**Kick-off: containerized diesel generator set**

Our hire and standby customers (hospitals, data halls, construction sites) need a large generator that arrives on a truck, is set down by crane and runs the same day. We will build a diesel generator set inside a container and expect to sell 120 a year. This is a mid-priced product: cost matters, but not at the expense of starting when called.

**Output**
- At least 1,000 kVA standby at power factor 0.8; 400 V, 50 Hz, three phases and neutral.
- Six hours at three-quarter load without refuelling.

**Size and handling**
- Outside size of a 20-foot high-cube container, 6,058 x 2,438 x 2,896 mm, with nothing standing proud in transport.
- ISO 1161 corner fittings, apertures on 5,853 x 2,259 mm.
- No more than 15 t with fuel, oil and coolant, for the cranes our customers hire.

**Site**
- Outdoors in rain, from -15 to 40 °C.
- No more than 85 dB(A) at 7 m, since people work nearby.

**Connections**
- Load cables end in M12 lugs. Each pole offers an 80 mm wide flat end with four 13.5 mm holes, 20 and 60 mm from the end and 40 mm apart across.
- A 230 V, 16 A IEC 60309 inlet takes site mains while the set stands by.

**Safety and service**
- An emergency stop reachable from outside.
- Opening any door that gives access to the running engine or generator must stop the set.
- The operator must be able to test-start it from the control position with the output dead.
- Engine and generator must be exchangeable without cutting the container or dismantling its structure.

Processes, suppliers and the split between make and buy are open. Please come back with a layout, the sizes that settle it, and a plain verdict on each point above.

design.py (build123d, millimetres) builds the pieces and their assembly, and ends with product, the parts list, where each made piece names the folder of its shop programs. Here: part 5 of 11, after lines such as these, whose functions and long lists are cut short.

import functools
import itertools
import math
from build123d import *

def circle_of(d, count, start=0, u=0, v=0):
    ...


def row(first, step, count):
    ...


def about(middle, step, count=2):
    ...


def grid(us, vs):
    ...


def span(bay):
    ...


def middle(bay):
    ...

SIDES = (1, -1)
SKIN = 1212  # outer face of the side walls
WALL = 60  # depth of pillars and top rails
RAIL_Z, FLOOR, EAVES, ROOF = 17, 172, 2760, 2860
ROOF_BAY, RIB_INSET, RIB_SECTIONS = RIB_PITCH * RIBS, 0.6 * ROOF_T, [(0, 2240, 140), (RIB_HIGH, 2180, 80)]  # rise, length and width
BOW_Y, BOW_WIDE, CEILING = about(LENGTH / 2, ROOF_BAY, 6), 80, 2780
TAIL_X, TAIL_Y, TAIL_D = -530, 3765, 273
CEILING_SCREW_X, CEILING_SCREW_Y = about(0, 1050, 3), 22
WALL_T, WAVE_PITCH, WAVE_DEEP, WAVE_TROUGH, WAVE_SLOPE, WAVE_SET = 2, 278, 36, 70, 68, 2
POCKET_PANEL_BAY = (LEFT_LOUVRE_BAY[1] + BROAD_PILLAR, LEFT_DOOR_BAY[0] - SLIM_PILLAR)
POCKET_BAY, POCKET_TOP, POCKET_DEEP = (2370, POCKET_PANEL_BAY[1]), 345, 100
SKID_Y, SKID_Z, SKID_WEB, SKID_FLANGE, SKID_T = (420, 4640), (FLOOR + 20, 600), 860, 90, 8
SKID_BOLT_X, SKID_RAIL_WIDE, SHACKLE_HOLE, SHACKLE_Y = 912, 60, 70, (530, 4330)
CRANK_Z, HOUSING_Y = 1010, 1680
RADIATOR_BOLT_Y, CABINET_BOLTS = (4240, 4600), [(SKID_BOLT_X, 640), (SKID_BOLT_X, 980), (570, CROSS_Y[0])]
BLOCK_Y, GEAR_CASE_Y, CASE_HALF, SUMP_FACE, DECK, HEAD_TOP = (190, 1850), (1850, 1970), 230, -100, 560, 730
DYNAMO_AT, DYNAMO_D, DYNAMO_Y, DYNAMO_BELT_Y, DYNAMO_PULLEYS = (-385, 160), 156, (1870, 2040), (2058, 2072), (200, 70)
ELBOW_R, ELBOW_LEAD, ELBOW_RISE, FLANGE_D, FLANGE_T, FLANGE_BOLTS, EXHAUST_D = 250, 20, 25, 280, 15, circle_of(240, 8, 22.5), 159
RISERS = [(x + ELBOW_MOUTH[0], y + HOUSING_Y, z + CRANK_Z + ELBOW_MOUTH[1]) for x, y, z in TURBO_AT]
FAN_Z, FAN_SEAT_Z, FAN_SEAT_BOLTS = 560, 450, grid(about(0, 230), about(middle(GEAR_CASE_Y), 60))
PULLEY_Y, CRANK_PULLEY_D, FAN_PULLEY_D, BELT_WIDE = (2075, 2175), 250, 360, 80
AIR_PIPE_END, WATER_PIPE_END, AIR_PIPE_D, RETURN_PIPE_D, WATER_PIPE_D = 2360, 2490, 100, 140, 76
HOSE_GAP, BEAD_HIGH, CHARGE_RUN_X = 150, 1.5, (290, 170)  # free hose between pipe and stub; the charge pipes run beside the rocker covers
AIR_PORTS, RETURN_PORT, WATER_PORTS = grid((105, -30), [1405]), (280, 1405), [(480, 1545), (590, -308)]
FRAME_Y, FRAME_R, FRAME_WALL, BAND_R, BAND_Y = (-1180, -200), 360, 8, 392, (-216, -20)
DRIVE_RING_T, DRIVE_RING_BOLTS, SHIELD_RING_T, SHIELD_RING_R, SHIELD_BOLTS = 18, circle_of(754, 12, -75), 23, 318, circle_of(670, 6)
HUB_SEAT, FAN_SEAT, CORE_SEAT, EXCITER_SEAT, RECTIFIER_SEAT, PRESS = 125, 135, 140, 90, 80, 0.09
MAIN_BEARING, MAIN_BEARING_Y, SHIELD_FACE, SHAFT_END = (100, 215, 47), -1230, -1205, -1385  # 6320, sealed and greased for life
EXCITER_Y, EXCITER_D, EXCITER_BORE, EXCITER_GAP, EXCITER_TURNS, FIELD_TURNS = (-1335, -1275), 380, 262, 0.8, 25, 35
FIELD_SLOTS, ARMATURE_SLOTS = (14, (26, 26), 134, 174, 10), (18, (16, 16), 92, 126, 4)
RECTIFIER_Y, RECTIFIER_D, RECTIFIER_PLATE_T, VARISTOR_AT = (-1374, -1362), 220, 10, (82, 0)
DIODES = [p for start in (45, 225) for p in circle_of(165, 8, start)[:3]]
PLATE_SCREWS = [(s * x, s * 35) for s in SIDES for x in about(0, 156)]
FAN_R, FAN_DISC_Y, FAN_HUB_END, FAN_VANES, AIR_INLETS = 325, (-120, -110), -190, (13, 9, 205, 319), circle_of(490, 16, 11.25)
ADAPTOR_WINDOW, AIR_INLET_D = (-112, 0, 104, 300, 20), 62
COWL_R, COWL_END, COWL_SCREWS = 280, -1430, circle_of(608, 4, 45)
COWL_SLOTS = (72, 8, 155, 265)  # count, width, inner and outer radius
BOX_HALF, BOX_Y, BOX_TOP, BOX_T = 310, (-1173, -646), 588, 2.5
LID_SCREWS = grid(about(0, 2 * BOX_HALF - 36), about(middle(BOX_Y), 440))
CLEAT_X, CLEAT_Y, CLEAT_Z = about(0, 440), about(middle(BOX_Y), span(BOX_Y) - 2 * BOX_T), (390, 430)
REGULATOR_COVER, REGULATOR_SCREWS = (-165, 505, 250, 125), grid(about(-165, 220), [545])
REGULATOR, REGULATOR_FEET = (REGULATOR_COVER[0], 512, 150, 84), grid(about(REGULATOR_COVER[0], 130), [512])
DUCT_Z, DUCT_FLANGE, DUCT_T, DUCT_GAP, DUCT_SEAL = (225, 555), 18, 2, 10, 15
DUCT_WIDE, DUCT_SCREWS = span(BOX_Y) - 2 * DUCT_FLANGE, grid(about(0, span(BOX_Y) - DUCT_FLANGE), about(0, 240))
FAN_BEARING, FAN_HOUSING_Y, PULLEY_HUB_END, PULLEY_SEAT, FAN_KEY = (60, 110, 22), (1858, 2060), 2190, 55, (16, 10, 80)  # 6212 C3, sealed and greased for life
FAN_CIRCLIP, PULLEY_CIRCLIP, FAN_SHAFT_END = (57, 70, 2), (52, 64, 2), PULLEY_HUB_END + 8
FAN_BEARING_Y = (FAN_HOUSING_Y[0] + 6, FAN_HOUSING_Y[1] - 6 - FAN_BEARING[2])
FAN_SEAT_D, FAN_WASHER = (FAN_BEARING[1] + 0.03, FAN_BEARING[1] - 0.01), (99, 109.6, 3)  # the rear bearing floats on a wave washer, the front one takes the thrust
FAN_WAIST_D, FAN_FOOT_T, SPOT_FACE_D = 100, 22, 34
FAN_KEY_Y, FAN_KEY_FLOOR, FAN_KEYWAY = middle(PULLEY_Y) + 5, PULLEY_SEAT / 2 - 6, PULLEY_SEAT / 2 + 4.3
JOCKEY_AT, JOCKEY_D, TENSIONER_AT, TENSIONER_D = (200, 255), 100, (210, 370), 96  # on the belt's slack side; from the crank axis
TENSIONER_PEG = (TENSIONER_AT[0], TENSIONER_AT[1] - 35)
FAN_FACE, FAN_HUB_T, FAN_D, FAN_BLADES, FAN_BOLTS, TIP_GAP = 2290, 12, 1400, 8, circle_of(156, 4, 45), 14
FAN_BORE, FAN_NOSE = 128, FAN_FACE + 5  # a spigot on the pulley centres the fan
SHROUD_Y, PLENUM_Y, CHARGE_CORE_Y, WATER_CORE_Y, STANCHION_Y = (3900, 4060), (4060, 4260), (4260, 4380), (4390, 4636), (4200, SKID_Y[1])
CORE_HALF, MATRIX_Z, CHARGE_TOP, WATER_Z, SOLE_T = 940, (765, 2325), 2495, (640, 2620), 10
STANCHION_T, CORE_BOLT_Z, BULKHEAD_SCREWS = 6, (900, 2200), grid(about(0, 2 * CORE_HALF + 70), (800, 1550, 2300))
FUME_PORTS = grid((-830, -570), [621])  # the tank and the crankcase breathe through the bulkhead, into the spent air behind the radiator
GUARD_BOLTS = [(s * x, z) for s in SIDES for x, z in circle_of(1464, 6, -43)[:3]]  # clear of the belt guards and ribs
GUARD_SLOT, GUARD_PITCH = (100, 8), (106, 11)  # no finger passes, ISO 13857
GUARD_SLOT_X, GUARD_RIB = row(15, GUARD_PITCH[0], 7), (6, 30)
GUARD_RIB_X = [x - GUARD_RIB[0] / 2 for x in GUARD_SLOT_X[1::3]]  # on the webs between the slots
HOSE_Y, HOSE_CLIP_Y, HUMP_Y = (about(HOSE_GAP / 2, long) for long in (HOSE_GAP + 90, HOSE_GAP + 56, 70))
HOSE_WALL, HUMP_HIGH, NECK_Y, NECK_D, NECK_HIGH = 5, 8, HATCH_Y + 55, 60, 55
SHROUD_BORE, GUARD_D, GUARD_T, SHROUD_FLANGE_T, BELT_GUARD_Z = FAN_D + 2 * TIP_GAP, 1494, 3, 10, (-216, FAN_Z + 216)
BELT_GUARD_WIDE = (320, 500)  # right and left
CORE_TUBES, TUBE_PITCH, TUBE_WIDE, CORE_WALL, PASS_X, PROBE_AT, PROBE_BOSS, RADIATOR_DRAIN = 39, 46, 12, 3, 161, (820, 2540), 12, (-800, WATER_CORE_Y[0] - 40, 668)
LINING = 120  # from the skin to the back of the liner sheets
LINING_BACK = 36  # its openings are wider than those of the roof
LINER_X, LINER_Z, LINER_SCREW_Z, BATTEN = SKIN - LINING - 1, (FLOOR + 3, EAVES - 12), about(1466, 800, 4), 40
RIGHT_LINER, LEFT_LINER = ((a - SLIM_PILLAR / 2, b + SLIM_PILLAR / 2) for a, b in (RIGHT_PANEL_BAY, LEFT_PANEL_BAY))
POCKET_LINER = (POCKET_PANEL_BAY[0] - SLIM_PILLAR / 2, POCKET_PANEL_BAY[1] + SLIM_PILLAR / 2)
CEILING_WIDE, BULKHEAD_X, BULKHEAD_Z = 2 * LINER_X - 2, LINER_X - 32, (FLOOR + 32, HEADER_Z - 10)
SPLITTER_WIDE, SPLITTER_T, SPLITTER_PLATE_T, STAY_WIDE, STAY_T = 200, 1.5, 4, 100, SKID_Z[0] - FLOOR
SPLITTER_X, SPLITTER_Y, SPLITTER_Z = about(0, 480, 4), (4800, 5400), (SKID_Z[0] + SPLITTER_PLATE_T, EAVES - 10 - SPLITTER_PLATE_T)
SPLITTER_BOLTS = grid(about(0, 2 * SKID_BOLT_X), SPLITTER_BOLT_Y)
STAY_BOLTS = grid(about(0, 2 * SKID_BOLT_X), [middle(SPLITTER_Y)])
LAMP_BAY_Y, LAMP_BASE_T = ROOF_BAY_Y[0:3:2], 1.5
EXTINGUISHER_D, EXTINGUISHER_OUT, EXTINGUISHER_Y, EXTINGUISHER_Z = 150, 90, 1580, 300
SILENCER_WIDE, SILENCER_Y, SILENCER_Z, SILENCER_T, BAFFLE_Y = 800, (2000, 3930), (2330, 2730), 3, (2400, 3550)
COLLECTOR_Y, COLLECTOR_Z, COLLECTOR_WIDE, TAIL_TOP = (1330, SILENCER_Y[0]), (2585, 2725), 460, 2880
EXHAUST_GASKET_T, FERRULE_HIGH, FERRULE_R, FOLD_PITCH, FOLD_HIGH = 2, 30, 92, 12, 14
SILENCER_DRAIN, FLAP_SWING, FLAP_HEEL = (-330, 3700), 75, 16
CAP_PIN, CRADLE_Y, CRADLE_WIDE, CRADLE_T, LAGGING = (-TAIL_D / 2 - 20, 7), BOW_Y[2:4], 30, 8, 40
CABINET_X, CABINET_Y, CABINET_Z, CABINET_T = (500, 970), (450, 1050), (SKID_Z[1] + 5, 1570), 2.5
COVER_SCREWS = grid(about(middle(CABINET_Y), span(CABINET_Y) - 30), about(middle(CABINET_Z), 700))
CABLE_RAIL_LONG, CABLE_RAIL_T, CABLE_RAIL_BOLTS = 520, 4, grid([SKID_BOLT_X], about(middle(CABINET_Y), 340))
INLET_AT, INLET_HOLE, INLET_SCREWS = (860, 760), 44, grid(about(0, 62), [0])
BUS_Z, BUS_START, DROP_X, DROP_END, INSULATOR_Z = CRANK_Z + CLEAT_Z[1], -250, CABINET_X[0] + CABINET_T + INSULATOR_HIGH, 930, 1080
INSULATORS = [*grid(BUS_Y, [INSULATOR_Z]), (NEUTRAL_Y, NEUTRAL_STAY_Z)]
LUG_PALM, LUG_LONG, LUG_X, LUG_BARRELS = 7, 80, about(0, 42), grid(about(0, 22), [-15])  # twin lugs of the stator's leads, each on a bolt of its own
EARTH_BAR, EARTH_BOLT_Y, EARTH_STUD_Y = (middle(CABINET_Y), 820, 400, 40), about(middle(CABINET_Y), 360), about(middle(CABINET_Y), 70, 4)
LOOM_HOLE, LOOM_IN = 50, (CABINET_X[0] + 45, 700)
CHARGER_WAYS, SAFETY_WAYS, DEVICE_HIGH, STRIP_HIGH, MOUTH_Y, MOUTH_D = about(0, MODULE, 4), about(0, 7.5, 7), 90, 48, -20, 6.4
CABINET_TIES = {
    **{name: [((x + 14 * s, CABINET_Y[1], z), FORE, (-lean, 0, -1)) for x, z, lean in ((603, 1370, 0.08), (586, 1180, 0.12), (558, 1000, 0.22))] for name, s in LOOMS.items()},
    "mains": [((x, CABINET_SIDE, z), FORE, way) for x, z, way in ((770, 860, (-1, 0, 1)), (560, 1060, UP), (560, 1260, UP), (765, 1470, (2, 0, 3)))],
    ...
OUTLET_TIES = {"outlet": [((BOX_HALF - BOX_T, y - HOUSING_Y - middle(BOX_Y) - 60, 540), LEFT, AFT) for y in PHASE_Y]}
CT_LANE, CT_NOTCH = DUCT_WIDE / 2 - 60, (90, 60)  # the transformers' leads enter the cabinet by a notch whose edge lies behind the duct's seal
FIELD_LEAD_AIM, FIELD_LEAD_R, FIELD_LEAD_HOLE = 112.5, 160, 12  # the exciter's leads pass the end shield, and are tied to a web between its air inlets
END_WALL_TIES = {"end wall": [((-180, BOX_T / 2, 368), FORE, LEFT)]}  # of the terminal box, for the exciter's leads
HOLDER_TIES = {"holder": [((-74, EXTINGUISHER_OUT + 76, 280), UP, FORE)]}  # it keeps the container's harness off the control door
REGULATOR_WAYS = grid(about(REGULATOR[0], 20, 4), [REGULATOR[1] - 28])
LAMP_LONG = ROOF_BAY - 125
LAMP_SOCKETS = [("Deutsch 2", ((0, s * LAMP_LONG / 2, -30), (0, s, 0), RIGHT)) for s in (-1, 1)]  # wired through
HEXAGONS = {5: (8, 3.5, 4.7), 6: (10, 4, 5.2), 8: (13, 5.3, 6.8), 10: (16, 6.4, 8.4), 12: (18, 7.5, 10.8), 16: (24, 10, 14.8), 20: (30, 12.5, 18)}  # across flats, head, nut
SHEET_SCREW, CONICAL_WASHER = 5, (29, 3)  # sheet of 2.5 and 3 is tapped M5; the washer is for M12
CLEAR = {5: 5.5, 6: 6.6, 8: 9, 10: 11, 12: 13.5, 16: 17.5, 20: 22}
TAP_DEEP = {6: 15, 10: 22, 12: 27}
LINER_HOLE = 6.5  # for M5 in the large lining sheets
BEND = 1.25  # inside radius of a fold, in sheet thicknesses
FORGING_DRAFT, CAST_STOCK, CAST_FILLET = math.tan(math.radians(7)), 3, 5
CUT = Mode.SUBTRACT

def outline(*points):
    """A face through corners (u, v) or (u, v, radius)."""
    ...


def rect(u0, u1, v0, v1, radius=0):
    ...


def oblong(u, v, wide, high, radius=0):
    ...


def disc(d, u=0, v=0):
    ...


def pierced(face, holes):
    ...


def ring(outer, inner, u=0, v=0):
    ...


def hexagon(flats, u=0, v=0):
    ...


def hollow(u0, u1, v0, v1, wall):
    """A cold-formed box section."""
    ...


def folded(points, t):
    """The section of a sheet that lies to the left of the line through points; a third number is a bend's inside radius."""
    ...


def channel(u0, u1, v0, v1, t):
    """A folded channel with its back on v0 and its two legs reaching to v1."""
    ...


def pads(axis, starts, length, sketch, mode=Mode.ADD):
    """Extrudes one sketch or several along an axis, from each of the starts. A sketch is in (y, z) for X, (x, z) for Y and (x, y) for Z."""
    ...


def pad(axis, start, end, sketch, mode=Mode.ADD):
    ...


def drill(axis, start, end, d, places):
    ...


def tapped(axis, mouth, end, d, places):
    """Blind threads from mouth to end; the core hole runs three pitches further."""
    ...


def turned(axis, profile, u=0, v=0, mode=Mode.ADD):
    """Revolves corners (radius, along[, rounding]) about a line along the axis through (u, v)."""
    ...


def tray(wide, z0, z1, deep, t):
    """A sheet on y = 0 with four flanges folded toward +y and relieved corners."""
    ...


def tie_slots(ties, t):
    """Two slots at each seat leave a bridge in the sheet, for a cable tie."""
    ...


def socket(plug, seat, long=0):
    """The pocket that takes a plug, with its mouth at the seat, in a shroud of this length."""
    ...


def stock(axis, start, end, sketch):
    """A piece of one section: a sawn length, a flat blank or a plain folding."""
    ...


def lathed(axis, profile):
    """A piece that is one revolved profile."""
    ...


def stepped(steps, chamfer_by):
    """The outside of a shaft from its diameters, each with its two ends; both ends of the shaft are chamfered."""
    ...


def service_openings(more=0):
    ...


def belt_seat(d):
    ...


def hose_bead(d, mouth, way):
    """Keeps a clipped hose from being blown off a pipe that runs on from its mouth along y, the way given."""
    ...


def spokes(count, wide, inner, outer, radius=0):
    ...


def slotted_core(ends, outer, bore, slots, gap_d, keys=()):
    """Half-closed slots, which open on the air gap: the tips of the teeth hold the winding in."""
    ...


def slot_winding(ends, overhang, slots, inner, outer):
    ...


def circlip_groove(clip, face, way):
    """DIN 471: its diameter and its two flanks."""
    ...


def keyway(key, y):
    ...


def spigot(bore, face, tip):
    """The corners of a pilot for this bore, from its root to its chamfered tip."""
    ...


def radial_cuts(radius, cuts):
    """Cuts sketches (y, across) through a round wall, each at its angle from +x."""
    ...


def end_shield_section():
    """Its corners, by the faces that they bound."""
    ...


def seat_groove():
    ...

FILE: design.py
def make_end_shield():
    with BuildPart() as shield:
        turned("Y", sum(end_shield_section().values(), []))
        turned("Y", seat_groove(), mode=CUT)
        drill("Y", SHIELD_FACE, FRAME_Y[0], AIR_INLET_D, AIR_INLETS)
        drill("Y", SHIELD_FACE, FRAME_Y[0], CLEAR[12], SHIELD_BOLTS)
        drill("Y", SHIELD_FACE, FRAME_Y[0], FIELD_LEAD_HOLE, circle_of(2 * FIELD_LEAD_R, 1, FIELD_LEAD_AIM))
        tapped("Y", SHIELD_FACE, SHIELD_FACE + TAP_DEEP[6], 6, COWL_SCREWS)
    return shield.part


def make_circlip(inside, outside, high):
    with BuildPart() as clip:
        pad("Z", 0, high, [disc(outside - 3, 2), *(disc(12, inside / 2 + 7, y) for y in about(0, 20))])
        pad("Z", 0, high, [disc(inside), rect(0, outside, -4, 4), *(disc(3.5, inside / 2 + 7, y) for y in about(0, 20))], CUT)
    return clip.part


def make_wave_washer(inside, outside, high):
    return stock("Z", 0, high, ring(outside, inside))


def make_o_ring(bore, cord):
    with BuildPart() as seal:
        Torus((bore + cord) / 2, cord / 2)
    return seal.part


def make_inner_ring(bore, outside, wide):
    return stock("Z", 0, wide, ring(bore + 0.32 * (outside - bore), bore))


def make_outer_ring(bore, outside, wide):
    return stock("Z", 0, wide, ring(outside, bore + 0.32 * (outside - bore) + 0.1))


def make_exciter_stator():
    return slotted_core(EXCITER_Y, EXCITER_D + PRESS, EXCITER_BORE, FIELD_SLOTS, EXCITER_BORE)


def make_exciter_field():
    return slot_winding(EXCITER_Y, FIELD_TURNS, FIELD_SLOTS, FIELD_SLOTS[2] + 5, FIELD_SLOTS[3] + 5)


def make_exciter_rotor():
    outside = EXCITER_BORE - 2 * EXCITER_GAP
    return slotted_core(EXCITER_Y, outside, EXCITER_SEAT, ARMATURE_SLOTS, outside)


def make_exciter_armature():
    return slot_winding(EXCITER_Y, EXCITER_TURNS, ARMATURE_SLOTS, ARMATURE_SLOTS[2] - 8, ARMATURE_SLOTS[3] + 1)


def make_rectifier_disc():
    return stock("Y", *RECTIFIER_Y, pierced(disc(RECTIFIER_D), [disc(RECTIFIER_SEAT), *(disc(CLEAR[8], *p) for p in DIODES), *(disc(5, *p) for p in (*PLATE_SCREWS, VARISTOR_AT))]))


def make_rectifier_plate():
    """Heat sink and pole of three diodes."""
    with BuildPart() as plate:
        pad("Y", RECTIFIER_Y[0] - RECTIFIER_PLATE_T, RECTIFIER_Y[0], ring(RECTIFIER_D - 6, 130))
        pad("Y", SHAFT_END, RECTIFIER_Y[0], rect(-RECTIFIER_D, RECTIFIER_D, -RECTIFIER_D, 24), CUT)
        drill("Y", SHAFT_END, RECTIFIER_Y[0], 8, DIODES[:3])
        drill("Y", SHAFT_END, RECTIFIER_Y[0], CLEAR[5], PLATE_SCREWS[:2])
    return plate.part


def make_stud_device(d, stud):
    with BuildPart() as device:
        pad("Z", 0, 6, hexagon(17))
        turned("Z", [(0, -11), (stud / 2, -11), (stud / 2, 6), (d / 2, 6), (d / 2, 15), (2, 15), (2, 26), (0, 26)])
    return device.part


def make_cowl_band():
    with BuildPart() as band:
        pad("Y", COWL_END, SHIELD_FACE, ring(2 * COWL_R, 2 * COWL_R - 3))
        radial_cuts(COWL_R, [(angle, oblong((COWL_END + SHIELD_FACE) / 2, 0, 160, 11)) for angle in row(3.75, 7.5, 48)])
    return band.part


def make_cowl_end():
    """Blind over the rectifier; its slots lie more than 20 from all that turns or is live, ISO 13857."""
    return stock("Y", COWL_END - 1.5, COWL_END, pierced(disc(2 * COWL_R), spokes(*COWL_SLOTS)))


def make_cowl_flange():
    return stock("Y", SHIELD_FACE - 3, SHIELD_FACE, pierced(disc(2 * COWL_R + 70), [disc(2 * COWL_R), *(disc(CLEAR[6], *p) for p in COWL_SCREWS)]))


def box_foot():
    return math.sqrt(FRAME_R ** 2 - (BOX_HALF - BOX_T) ** 2)


def terminal_box_end():
    pad("Y", -BOX_T / 2, BOX_T / 2, rect(-BOX_HALF, BOX_HALF, box_foot(), BOX_TOP))
    drill("Y", -BOX_T, BOX_T, 2 * FRAME_R, [(0, 0)])
    drill("Y", -BOX_T, BOX_T, CLEAR[8], grid(CLEAT_X, [middle(CLEAT_Z)]))


def make_terminal_box_end():
    with BuildPart() as end:
        terminal_box_end()
        tie_slots(END_WALL_TIES, BOX_T)
    return end.part


def make_terminal_box_front():
    x, z, wide, high = REGULATOR
    with BuildPart() as front:
        terminal_box_end()
        pad("Y", -BOX_T, BOX_T, oblong(x, z, wide + 30, high + 10, 5), CUT)
        drill("Y", -BOX_T, BOX_T, SHEET_SCREW, REGULATOR_SCREWS)
    return front.part


def terminal_box_side():
    pad("Y", *about(0, span(BOX_Y) - 2 * BOX_T), folded([(BOX_HALF, box_foot()), (BOX_HALF, BOX_TOP), (BOX_HALF - 30, BOX_TOP)], BOX_T))
    drill("Z", BOX_TOP - BOX_T, BOX_TOP, SHEET_SCREW, [(x, y - middle(BOX_Y)) for x, y in LID_SCREWS if x > 0])


def make_terminal_box_side():
    with BuildPart() as side:
        terminal_box_side()
    return side.part


def make_terminal_box_outlet():
    with BuildPart() as side:
        terminal_box_side()
        pad("X", 0, BOX_HALF, oblong(0, CLEAT_Z[1], DUCT_WIDE - 2 * DUCT_T, 180, 10), CUT)
        drill("X", BOX_HALF - BOX_T, BOX_HALF, SHEET_SCREW, [(y, middle(DUCT_Z) + z) for y, z in DUCT_SCREWS])
        tie_slots(OUTLET_TIES, BOX_T)
    return side.part


def make_terminal_box_lid():
    return stock("Z", BOX_TOP, BOX_TOP + BOX_T, pierced(oblong(0, middle(BOX_Y), 2 * BOX_HALF + 12, span(BOX_Y) + 12, 5), [disc(CLEAR[SHEET_SCREW], *p) for p in LID_SCREWS]))


def make_regulator_cover():
    return stock("Y", BOX_Y[1], BOX_Y[1] + BOX_T, pierced(oblong(*REGULATOR_COVER, 8), [*(disc(CLEAR[SHEET_SCREW], *p) for p in REGULATOR_SCREWS), *(disc(CLEAR[6], *p) for p in REGULATOR_FEET)]))


def make_voltage_regulator():
    x, z, wide, high = REGULATOR
    with BuildPart() as regulator:
        pad("Y", BOX_Y[1] - 16, BOX_Y[1], oblong(*REGULATOR, 4))
        pad("Y", BOX_Y[1] - 34, BOX_Y[1] - 16, [*(oblong(u, z + 14, 2, 44) for u in row(x + 20, 8, 6)), disc(24, x - 40, z + 16), oblong(x - 8, z + 16, 22, 26, 2)])
        pad("Y", BOX_Y[1] - 28, BOX_Y[1] - 16, oblong(x, z - 28, 100, 12))  # terminals
        drill("Y", BOX_Y[1] - 28, BOX_Y[1] - 20, MOUTH_D, REGULATOR_WAYS)
        drill("Y", BOX_Y[1] - 16, BOX_Y[1], 6, REGULATOR_FEET)
    return regulator.part


def make_cable_lug():
    """Lug M12 for two cables of 150 mm2; its palm lies under z = 0, and its barrels point along x."""
    with BuildPart() as lug:
        pad("Z", -LUG_PALM, 0, rect(-19, 32, -22, 22, 6))
        pad("X", 26, LUG_LONG, [disc(25, *p) for p in LUG_BARRELS])
        drill("X", 34, LUG_LONG, 18.5, LUG_BARRELS)
        drill("Z", -LUG_PALM, 0, 13, [(0, 0)])
    return lug.part


# ---------------------------------------------------------------- fan drive; z = 0 is the fan's axis
def fan_housing_casting():
    """Barrel and foot taper away from the parting at their back; ends, sole and bolt pads have stock."""
    y0, y1, sole = FAN_HOUSING_Y[0] - CAST_STOCK, FAN_HOUSING_Y[1] + CAST_STOCK, FAN_SEAT_Z - FAN_Z

    def foot(y, less):
        pads = sole + FAN_FOOT_T + 2 * CAST_STOCK - less
        half = [(140 - less, sole - 2 * CAST_STOCK + less), (140 - less, pads), (50 - less, pads, 8), (50 - less, -30)]
        return Plane.XZ.offset(-y) * outline(*half, *((-x, *rest) for x, *rest in half[::-1]))

    turned("Y", [(0, y0), (74, y0), (70, y1), (0, y1)])
    loft([foot(y0, 0), foot(GEAR_CASE_Y[1], 3)], ruled=True)
    fillet([edge for edge in edges(Select.NEW) if edge.center().Y > y0 + 1], CAST_FILLET)


def fan_housing_seats():
    """Each bearing seat, from its mouth to its shoulder."""
    shoulders = (FAN_BEARING_Y[0] + FAN_BEARING[2] + FAN_WASHER[2], FAN_BEARING_Y[1])
    return [[(d / 2, y) for y in ends] for d, *ends in zip(FAN_SEAT_D, FAN_HOUSING_Y, shoulders)]


def make_fan_housing():
    (rear, front), sole, waist = fan_housing_seats(), FAN_SEAT_Z - FAN_Z, FAN_WAIST_D / 2
    with BuildPart() as housing:
        fan_housing_casting()
        pad("Y", *FAN_HOUSING_Y, rect(-150, 150, sole, 100), Mode.INTERSECT)
        turned("Y", [(0, rear[0][1]), *rear, (waist, rear[1][1]), (waist, front[1][1]), *front[::-1], (0, front[0][1])], mode=CUT)
        drill("Z", sole, sole + FAN_FOOT_T, CLEAR[16], FAN_SEAT_BOLTS)
        drill("Z", sole + FAN_FOOT_T, 0, SPOT_FACE_D, FAN_SEAT_BOLTS)
    return housing.part


def fan_shaft_grooves():
    return [circlip_groove(FAN_CIRCLIP, FAN_BEARING_Y[0], -1), circlip_groove(FAN_CIRCLIP, FAN_BEARING_Y[1] + FAN_BEARING[2], 1), circlip_groove(PULLEY_CIRCLIP, PULLEY_HUB_END, 1)]


def fan_shaft_outside():
    (a, b), wide, seat = FAN_BEARING_Y, FAN_BEARING[2], FAN_BEARING[0] + 0.02
    return stepped([(seat, a - 8, a + wide), (72, a + wide, b), (seat, b, PULLEY_Y[0]), (PULLEY_SEAT + 0.06, PULLEY_Y[0], FAN_SHAFT_END)], 1.5)


def make_fan_shaft():
    outside = fan_shaft_outside()
    with BuildPart() as shaft:
        turned("Y", [(0, outside[0][1]), *outside, (0, FAN_SHAFT_END)])
        pad("Z", FAN_KEY_FLOOR, PULLEY_SEAT, keyway(FAN_KEY, FAN_KEY_Y), CUT)
        for d, *flanks in fan_shaft_grooves():
            pad("Y", *flanks, ring(FAN_WAIST_D, d), CUT)
    return shaft.part


def fan_pulley_section():
    """Its corners, by the faces that they bound."""
    (y0, y1), bore, rim = PULLEY_Y, PULLEY_SEAT / 2, FAN_PULLEY_D / 2 - 16
    return {"bore": [(bore, PULLEY_HUB_END), (bore, y0)], "recess": [(55, y0), (58, y1 - 22, 8), (rim - 3, y1 - 22, 8), (rim, y0)],
            "rim": belt_seat(FAN_PULLEY_D),
            "nose": [(95, y1, 8), (92, FAN_FACE)], "spigot": spigot(FAN_BORE, FAN_FACE, FAN_NOSE), "mouth": [(58, FAN_NOSE), (55, PULLEY_HUB_END, 4)]}


def make_fan_pulley():
    with BuildPart() as pulley:
        turned("Y", sum(fan_pulley_section().values(), []))
        pad("Y", PULLEY_Y[0], PULLEY_HUB_END, rect(*about(0, FAN_KEY[0]), 0, FAN_KEYWAY), CUT)
        tapped("Y", FAN_FACE, FAN_FACE - TAP_DEEP[12], 12, FAN_BOLTS)
    return pulley.part


def belt(pulleys, ends, thick):
    """It lies round pulleys, each a centre and a diameter, counted anticlockwise."""
    wheels = [(Vector(*centre), d / 2) for centre, d in pulleys]
    pairs = list(zip(wheels, wheels[1:] + wheels[:1]))
    normals = [(b - a).normalized().rotate(Axis.Z, -math.degrees(math.acos((r - s) / (b - a).length))) for (a, r), (b, s) in pairs]

    def loop(more):
        edges = []
        for ((a, r), (b, s)), on, off in zip(pairs, normals, normals[1:] + normals[:1]):
            crown = (off - on).normalized().rotate(Axis.Z, -90)
            edges += [Edge.make_line(a + on * (r + more), b + on * (s + more)), Edge.make_three_point_arc(*(b + way * (s + more) for way in (on, crown, off)))]
        return Face(Wire(edges))

    return stock("Y", *ends, pierced(loop(thick), [loop(0)]))

def make_fan_belt():
    pulleys = [((0, -FAN_Z), CRANK_PULLEY_D), ((JOCKEY_AT[0], JOCKEY_AT[1] - FAN_Z), JOCKEY_D), ((0, 0), FAN_PULLEY_D)]
    return belt(pulleys, about(middle(PULLEY_Y), BELT_WIDE), 7)


def make_tensioner_arm():
    """Its spring case stands on the gear case, and a peg takes the spring's torque. The arm lies square to the belt's load: 18 degrees each way take up 45 of belt."""
    face, (x, z), (u, v) = GEAR_CASE_Y[1], TENSIONER_AT, JOCKEY_AT
    with BuildPart() as arm:
        pad("Y", face, face + 95, disc(TENSIONER_D, x, z))
        pad("Y", face - 8, face, disc(9.8, *TENSIONER_PEG))
        pad("Y", face + 70, face + 95, [outline((x - 35, z), (x + 35, z), (u + 22, v), (u - 22, v)), disc(50, u, v)])
        turned("Y", [(0, face + 95), (22, face + 95), (22, PULLEY_Y[0] - 0.1), (15, PULLEY_Y[0] - 0.1), (15, PULLEY_Y[1] + 0.1), (22, PULLEY_Y[1] + 0.1), (22, PULLEY_Y[1] + 6), (0, PULLEY_Y[1] + 6)], u, v)
        turned("Y", [(0, face), (CLEAR[12] / 2, face), (CLEAR[12] / 2, face + 22), (18, face + 22), (18, face + 95), (0, face + 95)], x, z, CUT)
    return arm.part


def make_jockey_pulley():
    return lathed("Y", [(15.05, PULLEY_Y[0]), *belt_seat(JOCKEY_D), (15.05, PULLEY_Y[1])])


def make_fan():
    y = FAN_FACE + FAN_HUB_T / 2
    sections = [Pos(0, y, r) * Rot(0, 0, pitch) * oblong(0, 0, chord, 10) for r, chord, pitch in ((185, 150, 42), (FAN_D / 2 - 10, 250, 22))]
    blade = Solid.make_loft([face.outer_wire() for face in sections], ruled=True)
    with BuildPart() as fan:
        pad("Y", y - 60, y + 60, disc(420))
        add([Rot(0, angle, 0) * blade for angle in row(0, 360 / FAN_BLADES, FAN_BLADES)])
        drill("Y", y - 60, FAN_FACE, 360, [(0, 0)])
        drill("Y", FAN_FACE + FAN_HUB_T, y + 60, 360, [(0, 0)])
        drill("Y", FAN_FACE, FAN_FACE + FAN_HUB_T, CLEAR[12], FAN_BOLTS)
        drill("Y", FAN_FACE, FAN_FACE + FAN_HUB_T, FAN_BORE, [(0, 0)])
    return fan.part


# ---------------------------------------------------------------- cooling pack
def radiator_core(ends, levels, pipe_end, ports, top_tanks):
    """Flat tubes between a bottom tank and the top tanks."""
    inside, tubes = about(middle(ends), span(ends) - 2 * CORE_WALL), about(middle(MATRIX_Z), span(MATRIX_Z) - 50)
    pad("X", -CORE_HALF, CORE_HALF, rect(*ends, *levels, 12))
    mouth = HOUSING_Y + pipe_end + HOSE_GAP
    for (x, z), d in ports:
        pad("Y", mouth, ends[0], disc(d, x, CRANK_Z + z))
        hose_bead(d, (x, mouth, CRANK_Z + z), 1)
    pad("Y", *ends, [rect(*about(x, TUBE_PITCH - TUBE_WIDE), *tubes) for x in about(0, TUBE_PITCH, CORE_TUBES + 1)], CUT)
    tanks = [rect(25 - CORE_HALF, CORE_HALF - 25, levels[0] + 8, tubes[0] - CORE_WALL), *(rect(*tank, tubes[1] + CORE_WALL, levels[1] - 8) for tank in top_tanks)]
    pad("Y", *inside, tanks + [oblong(x, middle(tubes), TUBE_WIDE - 4, span(tubes) + 10) for x in about(0, TUBE_PITCH, CORE_TUBES)], CUT)
    pad("Y", HOUSING_Y, inside[0], [disc(d - 6, x, CRANK_Z + z) for (x, z), d in ports], CUT)
    pads("X", (-CORE_HALF, CORE_HALF - 20), 20, [disc(12, middle(ends), z) for z in CORE_BOLT_Z], CUT)


def make_charge_cooler():
    """The air goes down on one side of the divided top tank, and comes up on the other."""
    with BuildPart() as cooler:
        radiator_core(CHARGE_CORE_Y, (MATRIX_Z[0] - 10, CHARGE_TOP), AIR_PIPE_END, [*grid(AIR_PORTS, [AIR_PIPE_D]), (RETURN_PORT, RETURN_PIPE_D)],
                      [(25 - CORE_HALF, PASS_X - 2), (PASS_X + 2, CORE_HALF - 25)])
    return cooler.part


def make_radiator():
    with BuildPart() as radiator:
        radiator_core(WATER_CORE_Y, WATER_Z, WATER_PIPE_END, grid(WATER_PORTS, [WATER_PIPE_D]), [(25 - CORE_HALF, CORE_HALF - 25)])
        pad("Z", WATER_Z[1], WATER_Z[1] + NECK_HIGH, disc(NECK_D, 0, NECK_Y))
        drill("Z", WATER_Z[1] - 10, WATER_Z[1] + NECK_HIGH, NECK_D - 10, [(0, NECK_Y)])
        pad("Y", WATER_CORE_Y[0] - PROBE_BOSS, WATER_CORE_Y[0], disc(30, *PROBE_AT))
        drill("Y", WATER_CORE_Y[0] - PROBE_BOSS, WATER_CORE_Y[0] + CORE_WALL, 12, [PROBE_AT])
        pad("Y", RADIATOR_DRAIN[1], WATER_CORE_Y[0], disc(25, *RADIATOR_DRAIN[::2]))
        drill("Y", RADIATOR_DRAIN[1], WATER_CORE_Y[0] + CORE_WALL, 18, [RADIATOR_DRAIN[::2]])
    return radiator.part


def make_screw_cap():
    with BuildPart() as cap:
        turned("Z", [(0, 0), (NECK_D / 2, 0), (NECK_D / 2, -16), (38, -16), (38, 8, 5), (0, 8)])
    return cap.part


def make_hose(d):
    """Two humps let the engine rock on its mounts while the cooling pack stands still."""
    def skin(r):
        return [(r, HOSE_Y[0]), *((r + rise, y + run) for y in HUMP_Y for rise, run in ((0, -18), (HUMP_HIGH, -6), (HUMP_HIGH, 6), (0, 18))), (r, HOSE_Y[1])]

    return lathed("Y", skin(d / 2 - 0.25) + skin(d / 2 + HOSE_WALL)[::-1])


def make_hose_clip(d):
    r = d / 2 + HOSE_WALL
    with BuildPart() as clip:
        pad("Y", -7, 7, ring(2 * r + 1.6, 2 * r - 0.4))
        pad("X", -14, 14, rect(-7, 7, r, r + 12, 3))
        pad("X", 14, 22, hexagon(8, 0, r + 6))
    return clip.part


def radiator_stanchion(hand):
    (y0, y1), x = STANCHION_Y, CORE_HALF
    with BuildPart() as stanchion:
        pad("Z", SKID_Z[1] + SOLE_T, WATER_Z[1], folded([(x + 60, y1), (x, y1), (x, y0), (x + 60, y0)], STANCHION_T))
        drill("X", x, x + STANCHION_T, CLEAR[12], grid((middle(CHARGE_CORE_Y), middle(WATER_CORE_Y)), CORE_BOLT_Z))
        drill("Y", y1 - STANCHION_T, y1, 6, [p for p in BULKHEAD_SCREWS if p[0] > 0])
        drill("Y", y0, y1, 20, [(x + 35, WATER_Z[1] - 50)])  # for the shackles that lift the pack
        if hand < 0:
            mirror(about=Plane.YZ, mode=Mode.REPLACE)
    return stanchion.part


def make_right_stanchion():
    return radiator_stanchion(1)


def make_left_stanchion():
    return radiator_stanchion(-1)


def make_radiator_sole():
    return stock("Z", -SOLE_T / 2, SOLE_T / 2, pierced(rect(-30, CORE_HALF + 65 - SKID_BOLT_X, *STANCHION_Y, 5), [disc(CLEAR[12], 0, y) for y in RADIATOR_BOLT_Y]))


def make_fan_plenum():
    with BuildPart() as plenum:
        tray(2 * CORE_HALF, *MATRIX_Z, span(PLENUM_Y), 2)
        drill("Y", 0, 2, SHROUD_BORE, [(0, CRANK_Z + FAN_Z)])
    return plenum.part


def make_fan_shroud():
    return stock("Y", *SHROUD_Y, ring(SHROUD_BORE + 6, SHROUD_BORE))


def make_shroud_flange():
    return stock("Y", SHROUD_Y[0], SHROUD_Y[0] + SHROUD_FLANGE_T, pierced(disc(GUARD_D), [disc(SHROUD_BORE + 6), *(disc(8, *p) for p in GUARD_BOLTS)]))


def make_fan_guard():
    """One half. The slots at its rim are shortened in steps of a fifth."""
    (long, wide), slots = GUARD_SLOT, []
    for x, z in grid(GUARD_SLOT_X, about(0, GUARD_PITCH[1], 127)):
        fifths = min(5, (math.sqrt((SHROUD_BORE / 2) ** 2 - (abs(z) + wide / 2) ** 2) - x) // (long / 5))
        if fifths > 0 and math.hypot(x, z) > 120:
            slots.append(rect(x, x + fifths * long / 5, *about(z, wide)))
    with BuildPart() as guard:
        pad("Y", -GUARD_T, 0, pierced(disc(GUARD_D), [disc(220), *slots, *(disc(CLEAR[8], *p) for p in GUARD_BOLTS)]))
        pad("Y", -GUARD_T, 0, rect(-GUARD_D, 1, -GUARD_D, GUARD_D), CUT)
    return guard.part


def guard_rib(x):
    """A flat bar on edge, from rim to rim: a hand bends the guard by less than half its distance from the blades."""
    thick, deep = GUARD_RIB
    return stock("Z", *about(0, 10 * (math.sqrt(GUARD_D ** 2 - (2 * x + thick) ** 2) // 10)), rect(*about(0, thick), -GUARD_T - deep, -GUARD_T))


def make_long_guard_rib():
    return guard_rib(GUARD_RIB_X[0])


def make_short_guard_rib():
    return guard_rib(GUARD_RIB_X[1])


def belt_guard(hand, wide, at, d):
    """Half a tray over both belts, which slides on from the side. Its back is notched for the shafts and for a round case; back, top and side let air through to the fan."""
    back, front, t, (z0, z1) = GEAR_CASE_Y[1] + 10, SHROUD_Y[0] - GUARD_T - HOUSING_Y, GUARD_T, BELT_GUARD_Z
    relief, r, shafts = (BEND + 1) * t + 0.5, d / 2 + 6, 85
    reach, columns = abs(at[0]) + r, row(wide - 20 - GUARD_SLOT[0] / 2, -GUARD_PITCH[0], int((wide - 20 - shafts) // GUARD_PITCH[0]))
    depths, levels = about((back + front + relief) / 2, GUARD_PITCH[0]), about(middle(BELT_GUARD_Z), GUARD_PITCH[1], 86)
    lanes = [x for x in row(15, GUARD_PITCH[1], int((wide - 30) // GUARD_PITCH[1])) if all(abs(x - rib) > 12 for rib in GUARD_RIB_X)]
    with BuildPart() as guard:
        pad("X", 1, wide - relief, folded([(front, z1), (back, z1), (back, z0), (front, z0)], t))
        pad("Z", z0 + relief, z1 - relief, folded([(1, back), (wide, back), (wide, front)], t))
        pad("Y", back, back + t, [rect(-shafts, shafts, -shafts, FAN_Z + shafts, 80), rect(-r, reach, *about(at[1], 2 * r), r)], CUT)
        pad("Z", z1 - t, z1, [oblong(x, front, GUARD_RIB[0] + 2, 2 * GUARD_RIB[1] + 2) for x in GUARD_RIB_X], CUT)
        pad("Z", z1 - t, z1, [oblong(*p, *GUARD_SLOT[::-1]) for p in grid(lanes, depths)], CUT)
        pad("Y", back, back + t, [oblong(x, z, *GUARD_SLOT) for x, z in grid(columns, levels) if abs(z - at[1]) > r + 10 or x > reach + 60], CUT)
        pad("X", wide - t, wide, [oblong(*p, *GUARD_SLOT) for p in grid(depths, levels)], CUT)
        if hand < 0:
            mirror(about=Plane.YZ, mode=Mode.REPLACE)
    return guard.part


def make_right_belt_guard():
    return belt_guard(1, BELT_GUARD_WIDE[0], TENSIONER_AT, TENSIONER_D)


def make_left_belt_guard():
    return belt_guard(-1, BELT_GUARD_WIDE[1], DYNAMO_AT, DYNAMO_D)


def make_bulkhead():
    holes = [rect(20 - CORE_HALF, CORE_HALF - 20, *MATRIX_Z, 10), *(disc(CLEAR[6], *p) for p in BULKHEAD_SCREWS), *(disc(LOOM_HOLE, *p) for p in FUME_PORTS)]
    return stock("Y", 0, 2, pierced(rect(-BULKHEAD_X, BULKHEAD_X, *BULKHEAD_Z), holes))


def make_bulkhead_seal():
    """Keeps the hot air from coming back round the bulkhead; it is notched for the rails and the skid's ends."""
    with BuildPart() as seal:
        pad("Y", -15, 15, pierced(rect(-LINER_X, LINER_X, FLOOR, CEILING - 1), [rect(-BULKHEAD_X, BULKHEAD_X, *BULKHEAD_Z)]))  # 48 high, drawn as squeezed to 32
        pad("Y", -15, 15, [rect(*about(s * SKID_BOLT_X, SKID_RAIL_WIDE), FLOOR, SKID_Z[0]) for s in SIDES], CUT)
        pad("Y", -15, 0, [rect(s * SKID_WEB, s * (SKID_WEB + SKID_FLANGE), *SKID_Z) for s in SIDES], CUT)
    return seal.part


# ---------------------------------------------------------------- lining
def make_batten():
    with BuildPart() as batten:
        pad("Z", *LINER_Z, hollow(*about(0, BATTEN), WALL, LINING, 2.5))
        drill("Y", LINING - 3, LINING, SHEET_SCREW, grid([0], LINER_SCREW_Z))
    return batten.part


def liner(ends):
    pad("Y", LINING, LINING + 1, rect(*about(0, span(ends) + BATTEN), *LINER_Z))
    drill("Y", LINING, LINING + 1, LINER_HOLE, grid(about(0, span(ends)), LINER_SCREW_Z))


def make_right_liner():
    with BuildPart() as sheet:
        liner(RIGHT_LINER)
    return sheet.part


def make_left_liner():
    with BuildPart() as sheet:
        liner(LEFT_LINER)
    return sheet.part


def pocket_notch():
    edge = -span(POCKET_PANEL_BAY) / 2
    pad("Y", 0, 2 * LINING, rect(edge, edge + span(POCKET_BAY), FLOOR, POCKET_TOP), CUT)


def make_pocket_liner():
    with BuildPart() as sheet:
        liner(POCKET_LINER)
        pocket_notch()
    return sheet.part


def make_wall_wool(ends):
    with BuildPart() as wool:
        pad("Y", WAVE_SET + WAVE_DEEP + WALL_T, LINING, rect(*about(0, span(ends)), *LINER_Z))
        if ends == POCKET_PANEL_BAY:
            pocket_notch()
    return wool.part


def ceiling_sheet(openings):
    screws = [disc(LINER_HOLE, *p) for p in ceiling_screws(0)]
    return stock("Z", -1, 0, pierced(oblong(0, 0, CEILING_WIDE, ROOF_BAY - 16), screws + openings))


def make_ceiling_sheet():
    return ceiling_sheet([])


def make_service_ceiling():
    return ceiling_sheet(service_openings(LINING_BACK))


def make_roof_wool(openings):
    return stock("Z", CEILING, ROOF, pierced(oblong(0, 0, CEILING_WIDE, ROOF_BAY - BOW_WIDE), openings))


def splitter_flank(inset=0):
    """From the splitter's nose to its tail."""
    (y0, y1), half, tip = SPLITTER_Y, SPLITTER_WIDE / 2 - inset, SPLITTER_T / math.sqrt(2)
    nose = half - tip + inset * math.sqrt(2)
    return [(tip, y0 + inset * math.sqrt(2)), (half, y0 + nose), (half, y1 - nose), (tip, y1 - inset * math.sqrt(2))]


def splitter_slots():
    return [oblong(y, z, 36, 205, 18) for y, z in grid(about(middle(SPLITTER_Y), 70, 5), about(0, 245, 10))]


def make_splitter_shell():
    """One of a splitter's two like halves."""
    with BuildPart() as shell:
        pad("Z", *about(0, span(SPLITTER_Z)), folded(splitter_flank(), SPLITTER_T))
        pad("X", 0, SPLITTER_WIDE, splitter_slots(), CUT)
    return shell.part


def make_splitter_wool():
    flank = splitter_flank(SPLITTER_T)
    return stock("Z", *SPLITTER_Z, outline(*flank, *((-x, y) for x, y in flank[::-1])))


def make_splitter_plate():
    """Sole and head of the attenuator."""
    windows = [oblong(middle(pair), middle(SPLITTER_Y), span(pair) - SPLITTER_WIDE - 40, span(SPLITTER_Y) - 160, 20) for pair in zip(SPLITTER_X, SPLITTER_X[1:])]
    blank = oblong(0, middle(SPLITTER_Y), 2 * SKID_BOLT_X + 100, span(SPLITTER_Y) + 20, 10)
    return stock("Z", 0, SPLITTER_PLATE_T, pierced(blank, windows + [disc(CLEAR[12], *p) for p in SPLITTER_BOLTS + STAY_BOLTS]))


def make_splitter_pad():
    """Two tie the attenuator's head to the top rails, and two lie on the floor under its inner splitters."""
    reach = SKIN - SKID_BOLT_X - WALL
    return stock("Z", -STAY_T, 0, pierced(rect(*about(0, STAY_WIDE), -reach, 25, 5), [disc(12)]))


def ceiling_screws(mid):
    return grid(CEILING_SCREW_X, about(mid, ROOF_BAY - 2 * CEILING_SCREW_Y))


def make_ceiling_lamp():
    with BuildPart() as lamp:
        pad("Z", -LAMP_BASE_T, 0, pierced(oblong(0, 0, 70, ROOF_BAY - 20, 8), [disc(CLEAR[SHEET_SCREW], x, y) for x, y in ceiling_screws(0) if x == 0]))
        pad("Y", *about(0, LAMP_LONG), outline((-35, -LAMP_BASE_T), (-35, -62, 28), (35, -62, 28), (35, -LAMP_BASE_T)))
        for plug, seat in LAMP_SOCKETS:
            socket(plug, seat)
    return lamp.part


def make_extinguisher_holder():
    reach = EXTINGUISHER_OUT + EXTINGUISHER_D / 2 + 15
    with BuildPart() as holder:
        pad("X", *about(0, EXTINGUISHER_D + 30), folded([(reach, 280), (0, 280), (0, -3), (reach, -3)], 3))
        drill("Z", 270, 280, EXTINGUISHER_D + 2, [(0, EXTINGUISHER_OUT)])
        tie_slots(HOLDER_TIES, 3)
    return holder.part


def make_extinguisher():
    r = EXTINGUISHER_D / 2
    with BuildPart() as extinguisher:
        turned("Z", [(0, 0), (r, 0, 8), (r, 450, 55), (16, 450), (16, 500), (0, 500)])
        pad("Y", -10, 10, [outline((-18, 496), (25, 496), (105, 532), (102, 540), (-18, 512)), outline((10, 476), (100, 466), (100, 474), (10, 490))])
        pad("X", -60, 0, disc(18, 0, 474))
    return extinguisher.part


# ---------------------------------------------------------------- exhaust; x = 0 is the silencer's middle
def vee_lip(face, way):
    """The cone that a V-band draws against its mate, from the face to the pipe."""
    return [(FERRULE_R, face), (FERRULE_R, face + 3 * way), (FERRULE_R - 12, face + 7 * way), (EXHAUST_D / 2, face + 7 * way)]


def make_exhaust_bellows(long):
    """Long enough for the silencer's growth and the engine's rocking, 13 sideways in all; bolted below, held by a V-band above."""
    r, starts = EXHAUST_D / 2, row(2 * FLANGE_T, FOLD_PITCH, (long - 50) // FOLD_PITCH)
    outside = [p for z in starts for p in ((r, z), (r + FOLD_HIGH, z + 1.5), (r + FOLD_HIGH, z + 6), (r, z + 7.5))]
    inside = [(u - 1, z + shift) for (u, z), shift in zip(outside, itertools.cycle((1, 1, -1, -1)))]
    with BuildPart() as bellows:
        turned("Z", [(r - 1, 0), (FLANGE_D / 2, 0), (FLANGE_D / 2, FLANGE_T), (r, FLANGE_T), *outside, *vee_lip(long, -1)[::-1], (r - 1, long), *inside[::-1]])
        drill("Z", 0, FLANGE_T, CLEAR[12], FLANGE_BOLTS)
    return bellows.part


def make_exhaust_gasket():
    return stock("Z", 0, EXHAUST_GASKET_T, pierced(disc(FLANGE_D), [disc(EXHAUST_D), *(disc(CLEAR[12], *p) for p in FLANGE_BOLTS)]))


def make_exhaust_ferrule():
    r = EXHAUST_D / 2
    return lathed("Z", [(r - 4.5, 0), *vee_lip(0, 1), (r, FERRULE_HIGH), (r - 4.5, FERRULE_HIGH)])


def make_v_band():
    """A sprung band, which its T-bolt draws shut."""
    r = FERRULE_R
    half = [(r + 1.5, 2.5), (r - 6, 5), (r - 6, 6.5), (r + 3, 3.5)]
    with BuildPart() as band:
        turned("Z", [*half, *((u, -z) for u, z in half[::-1])])
        pad("Z", -3.5, 3.5, rect(-16, 16, r + 1, r + 14))
        pad("Z", -7, 7, rect(-6, 6, 0, r + 14), CUT)
        pad("X", -16, 30, disc(6, r + 9))
        pad("X", 16, 22, hexagon(HEXAGONS[6][0], r + 9))
    return band.part


def make_drain_socket():
    """With its plug; it stands out of the lagging."""
    with BuildPart() as socket:
        turned("Z", [(9, 0), (14, 0), (14, LAGGING + 5), (0, LAGGING + 5), (0, LAGGING - 10), (9, LAGGING - 10)])
        pad("Z", LAGGING + 5, LAGGING + 15, hexagon(22))
    return socket.part


def make_collector():
    with BuildPart() as collector:
        pad("Y", *COLLECTOR_Y, channel(*about(0, COLLECTOR_WIDE), COLLECTOR_Z[0], COLLECTOR_Z[1] - 5, 5))
        drill("Z", COLLECTOR_Z[0], COLLECTOR_Z[0] + 5, EXHAUST_D - 9, [(x - TAIL_X, y) for x, y, _ in RISERS])
    return collector.part


def make_collector_lid():
    return stock("Z", COLLECTOR_Z[1] - 5, COLLECTOR_Z[1], rect(*about(0, COLLECTOR_WIDE), *COLLECTOR_Y))


def make_collector_cap():
    return stock("Y", COLLECTOR_Y[0] - 5, COLLECTOR_Y[0], rect(*about(0, COLLECTOR_WIDE), *COLLECTOR_Z, 3))


def make_silencer_trough():
    with BuildPart() as trough:
        pad("Y", *SILENCER_Y, channel(*about(0, SILENCER_WIDE), SILENCER_Z[0], SILENCER_Z[1] - SILENCER_T, SILENCER_T))
        drill("Z", SILENCER_Z[0], SILENCER_Z[0] + SILENCER_T, 18, [SILENCER_DRAIN])
    return trough.part


def make_silencer_lid():
    return stock("Z", SILENCER_Z[1] - SILENCER_T, SILENCER_Z[1], pierced(rect(*about(0, SILENCER_WIDE), *SILENCER_Y), [disc(TAIL_D - 8, 0, TAIL_Y)]))


def silencer_section(*holes):
    half, floor, top, r = SILENCER_WIDE / 2 - SILENCER_T, SILENCER_Z[0] + SILENCER_T, SILENCER_Z[1] - SILENCER_T, BEND * SILENCER_T
    return pierced(outline((-half, top), (-half, floor, r), (half, floor, r), (half, top)), holes)


def make_silencer_inlet():
    return stock("Y", 0, SILENCER_T, silencer_section(oblong(0, middle(COLLECTOR_Z), COLLECTOR_WIDE - 10, span(COLLECTOR_Z) - 10, 5)))


def make_silencer_end():
    return stock("Y", -SILENCER_T, 0, silencer_section())


def make_silencer_baffle():
    return stock("Y", -SILENCER_T / 2, SILENCER_T / 2, silencer_section(disc(TAIL_D, 0, middle(SILENCER_Z))))


def make_silencer_tube():
    return stock("Y", BAFFLE_Y[0] - 150, BAFFLE_Y[1] + 20, ring(TAIL_D, TAIL_D - 4))


def make_silencer_wool():
    return stock("Y", *about(middle(BAFFLE_Y), span(BAFFLE_Y) - SILENCER_T), silencer_section(disc(TAIL_D, 0, middle(SILENCER_Z))))


def round_silencer(wide, top):
    inner, outer, floor = SILENCER_WIDE / 2, SILENCER_WIDE / 2 + wide, SILENCER_Z[0]
    return outline((-outer, top), (-outer, floor - wide, 20), (outer, floor - wide, 20), (outer, top), (inner, top), (inner, floor, 4), (-inner, floor, 4), (-inner, top))


def make_silencer_cradle():
    return stock("Y", *about(0, CRADLE_T), round_silencer(CRADLE_WIDE, CEILING))


def lagged(wide, levels):
    return oblong(0, middle(levels), wide + 2 * LAGGING, span(levels) + 2 * LAGGING, 20)


def make_silencer_lagging():
    """A laced jacket over silencer and collector, with a loose sleeve round each bellows; it is cut back for cradles, tail pipe, drain and the rim of the fan guard."""
    y0, y1 = about(middle(SILENCER_Y), span(SILENCER_Y) + 2 * LAGGING)
    with BuildPart() as lagging:
        pad("Y", y0, y1, lagged(SILENCER_WIDE, SILENCER_Z))
        pad("Y", COLLECTOR_Y[0] - 5 - LAGGING, y0, lagged(COLLECTOR_WIDE, COLLECTOR_Z))
        for x, y, z in RISERS:
            pad("Z", z + 2 * FLANGE_T, COLLECTOR_Z[0], disc(FLANGE_D, x - TAIL_X, y))
            drill("Z", z, COLLECTOR_Z[0], 2 * FERRULE_R + 40, [(x - TAIL_X, y)])
        pad("Y", *SILENCER_Y, rect(*about(0, SILENCER_WIDE), *SILENCER_Z), CUT)
        pads("Y", [y - CRADLE_T for y in CRADLE_Y], 2 * CRADLE_T, round_silencer(CRADLE_WIDE + 1, CEILING), CUT)
        pad("Y", COLLECTOR_Y[0] - 5, SILENCER_Y[0], rect(*about(0, COLLECTOR_WIDE), *COLLECTOR_Z), CUT)
        drill("Z", SILENCER_Z[1], CEILING, TAIL_D + 2, [(0, TAIL_Y)])
        drill("Z", SILENCER_Z[0] - LAGGING, SILENCER_Z[0], 30, [SILENCER_DRAIN])
        drill("Y", SHROUD_Y[0] - 45, y1, GUARD_D + 20, [(-TAIL_X, CRANK_Z + FAN_Z)])
    return lagging.part


def make_tail_pipe():
    return stock("Z", SILENCER_Z[1], TAIL_TOP, ring(TAIL_D, TAIL_D - 8))


def make_rain_cap_collar():
    """A slit band, which its own screw draws tight on the pipe. A bar between its ears stops the flap's heel short of upright, so that the flap falls shut."""
    band, screw = (-14, -1), (TAIL_D / 2 + 16, -7.5)
    with BuildPart() as collar:
        pad("Z", *band, [ring(TAIL_D + 6, TAIL_D), rect(-6, 6, TAIL_D / 2 + 1, screw[0] + 9)])
        pad("Z", *band, rect(-3, 3, 0, TAIL_D), CUT)
        pad("X", -8, 14, disc(6, *screw))
        pads("X", (-10, 6), 4, hexagon(HEXAGONS[6][0], *screw))
        for x in (-24, 20):
            pad("X", x, x + 4, rect(CAP_PIN[0] - 8, 1 - TAIL_D / 2, -14, -1))
            pad("X", x, x + 4, rect(CAP_PIN[0] - 8, CAP_PIN[0] + 8, -14, CAP_PIN[1] + 8, 3))
        pad("X", -24, 24, disc(6, *CAP_PIN))
        pad("X", -24, 24, Pos(*CAP_PIN) * Rot(0, 0, FLAP_SWING) * rect(-FLAP_HEEL, -9, -CAP_PIN[1] - 5, 1 - CAP_PIN[1]))
    return collar.part


def make_rain_cap_flap():
    with BuildPart() as flap:
        pad("Z", 0, 2, disc(TAIL_D + 12))
        pad("X", -19.8, 19.8, rect(CAP_PIN[0] - FLAP_HEEL, -60, 1, CAP_PIN[1] + 6, 2))
        drill("X", -20, 20, 6.2, [CAP_PIN])
    return flap.part


# ---------------------------------------------------------------- switchgear
def make_cabinet_plinth():
    holes = [rect(CABINET_X[0] + 35, SKID_WEB, 600, CABINET_Y[1] - 40, 15), *(disc(CLEAR[8] + 1, *p) for p in CABINET_BOLTS + CABLE_RAIL_BOLTS)]
    return stock("Z", SKID_Z[1], CABINET_Z[0], pierced(rect(*CABINET_X, *CABINET_Y, 5), holes))


def make_cabinet_body():
    (x0, x1), (y0, y1) = CABINET_X, CABINET_Y
    with BuildPart() as body:
        pad("Z", *CABINET_Z, folded([(x1, y1 - 28), (x1, y1), (x0, y1), (x0, y0), (x1, y0), (x1, y0 + 28)], CABINET_T))
        pad("X", x0, x0 + CABINET_T, oblong(HOUSING_Y + middle(BOX_Y), BUS_Z, DUCT_WIDE - 2 * DUCT_T, 180, 10), CUT)
        pad("X", x0, x0 + CABINET_T, oblong(HOUSING_Y + middle(BOX_Y) - CT_LANE, BUS_Z + 90, *CT_NOTCH, 10), CUT)
        drill("X", x0, x0 + CABINET_T, CLEAR[8], INSULATORS)
        drill("X", x1 - CABINET_T, x1, SHEET_SCREW, COVER_SCREWS)
        drill("X", x0, x0 + CABINET_T, CLEAR[10], grid(EARTH_BOLT_Y + EARTH_STUD_Y, [EARTH_BAR[1]]))
        drill("Y", y1 - CABINET_T, y1, LOOM_HOLE, [LOOM_IN])
        pad("Y", y0, y0 + CABINET_T, [Pos(*INLET_AT) * hole for hole in (disc(INLET_HOLE), *(disc(SHEET_SCREW, *p) for p in INLET_SCREWS))], CUT)
        tie_slots(CABINET_TIES, CABINET_T)
    return body.part
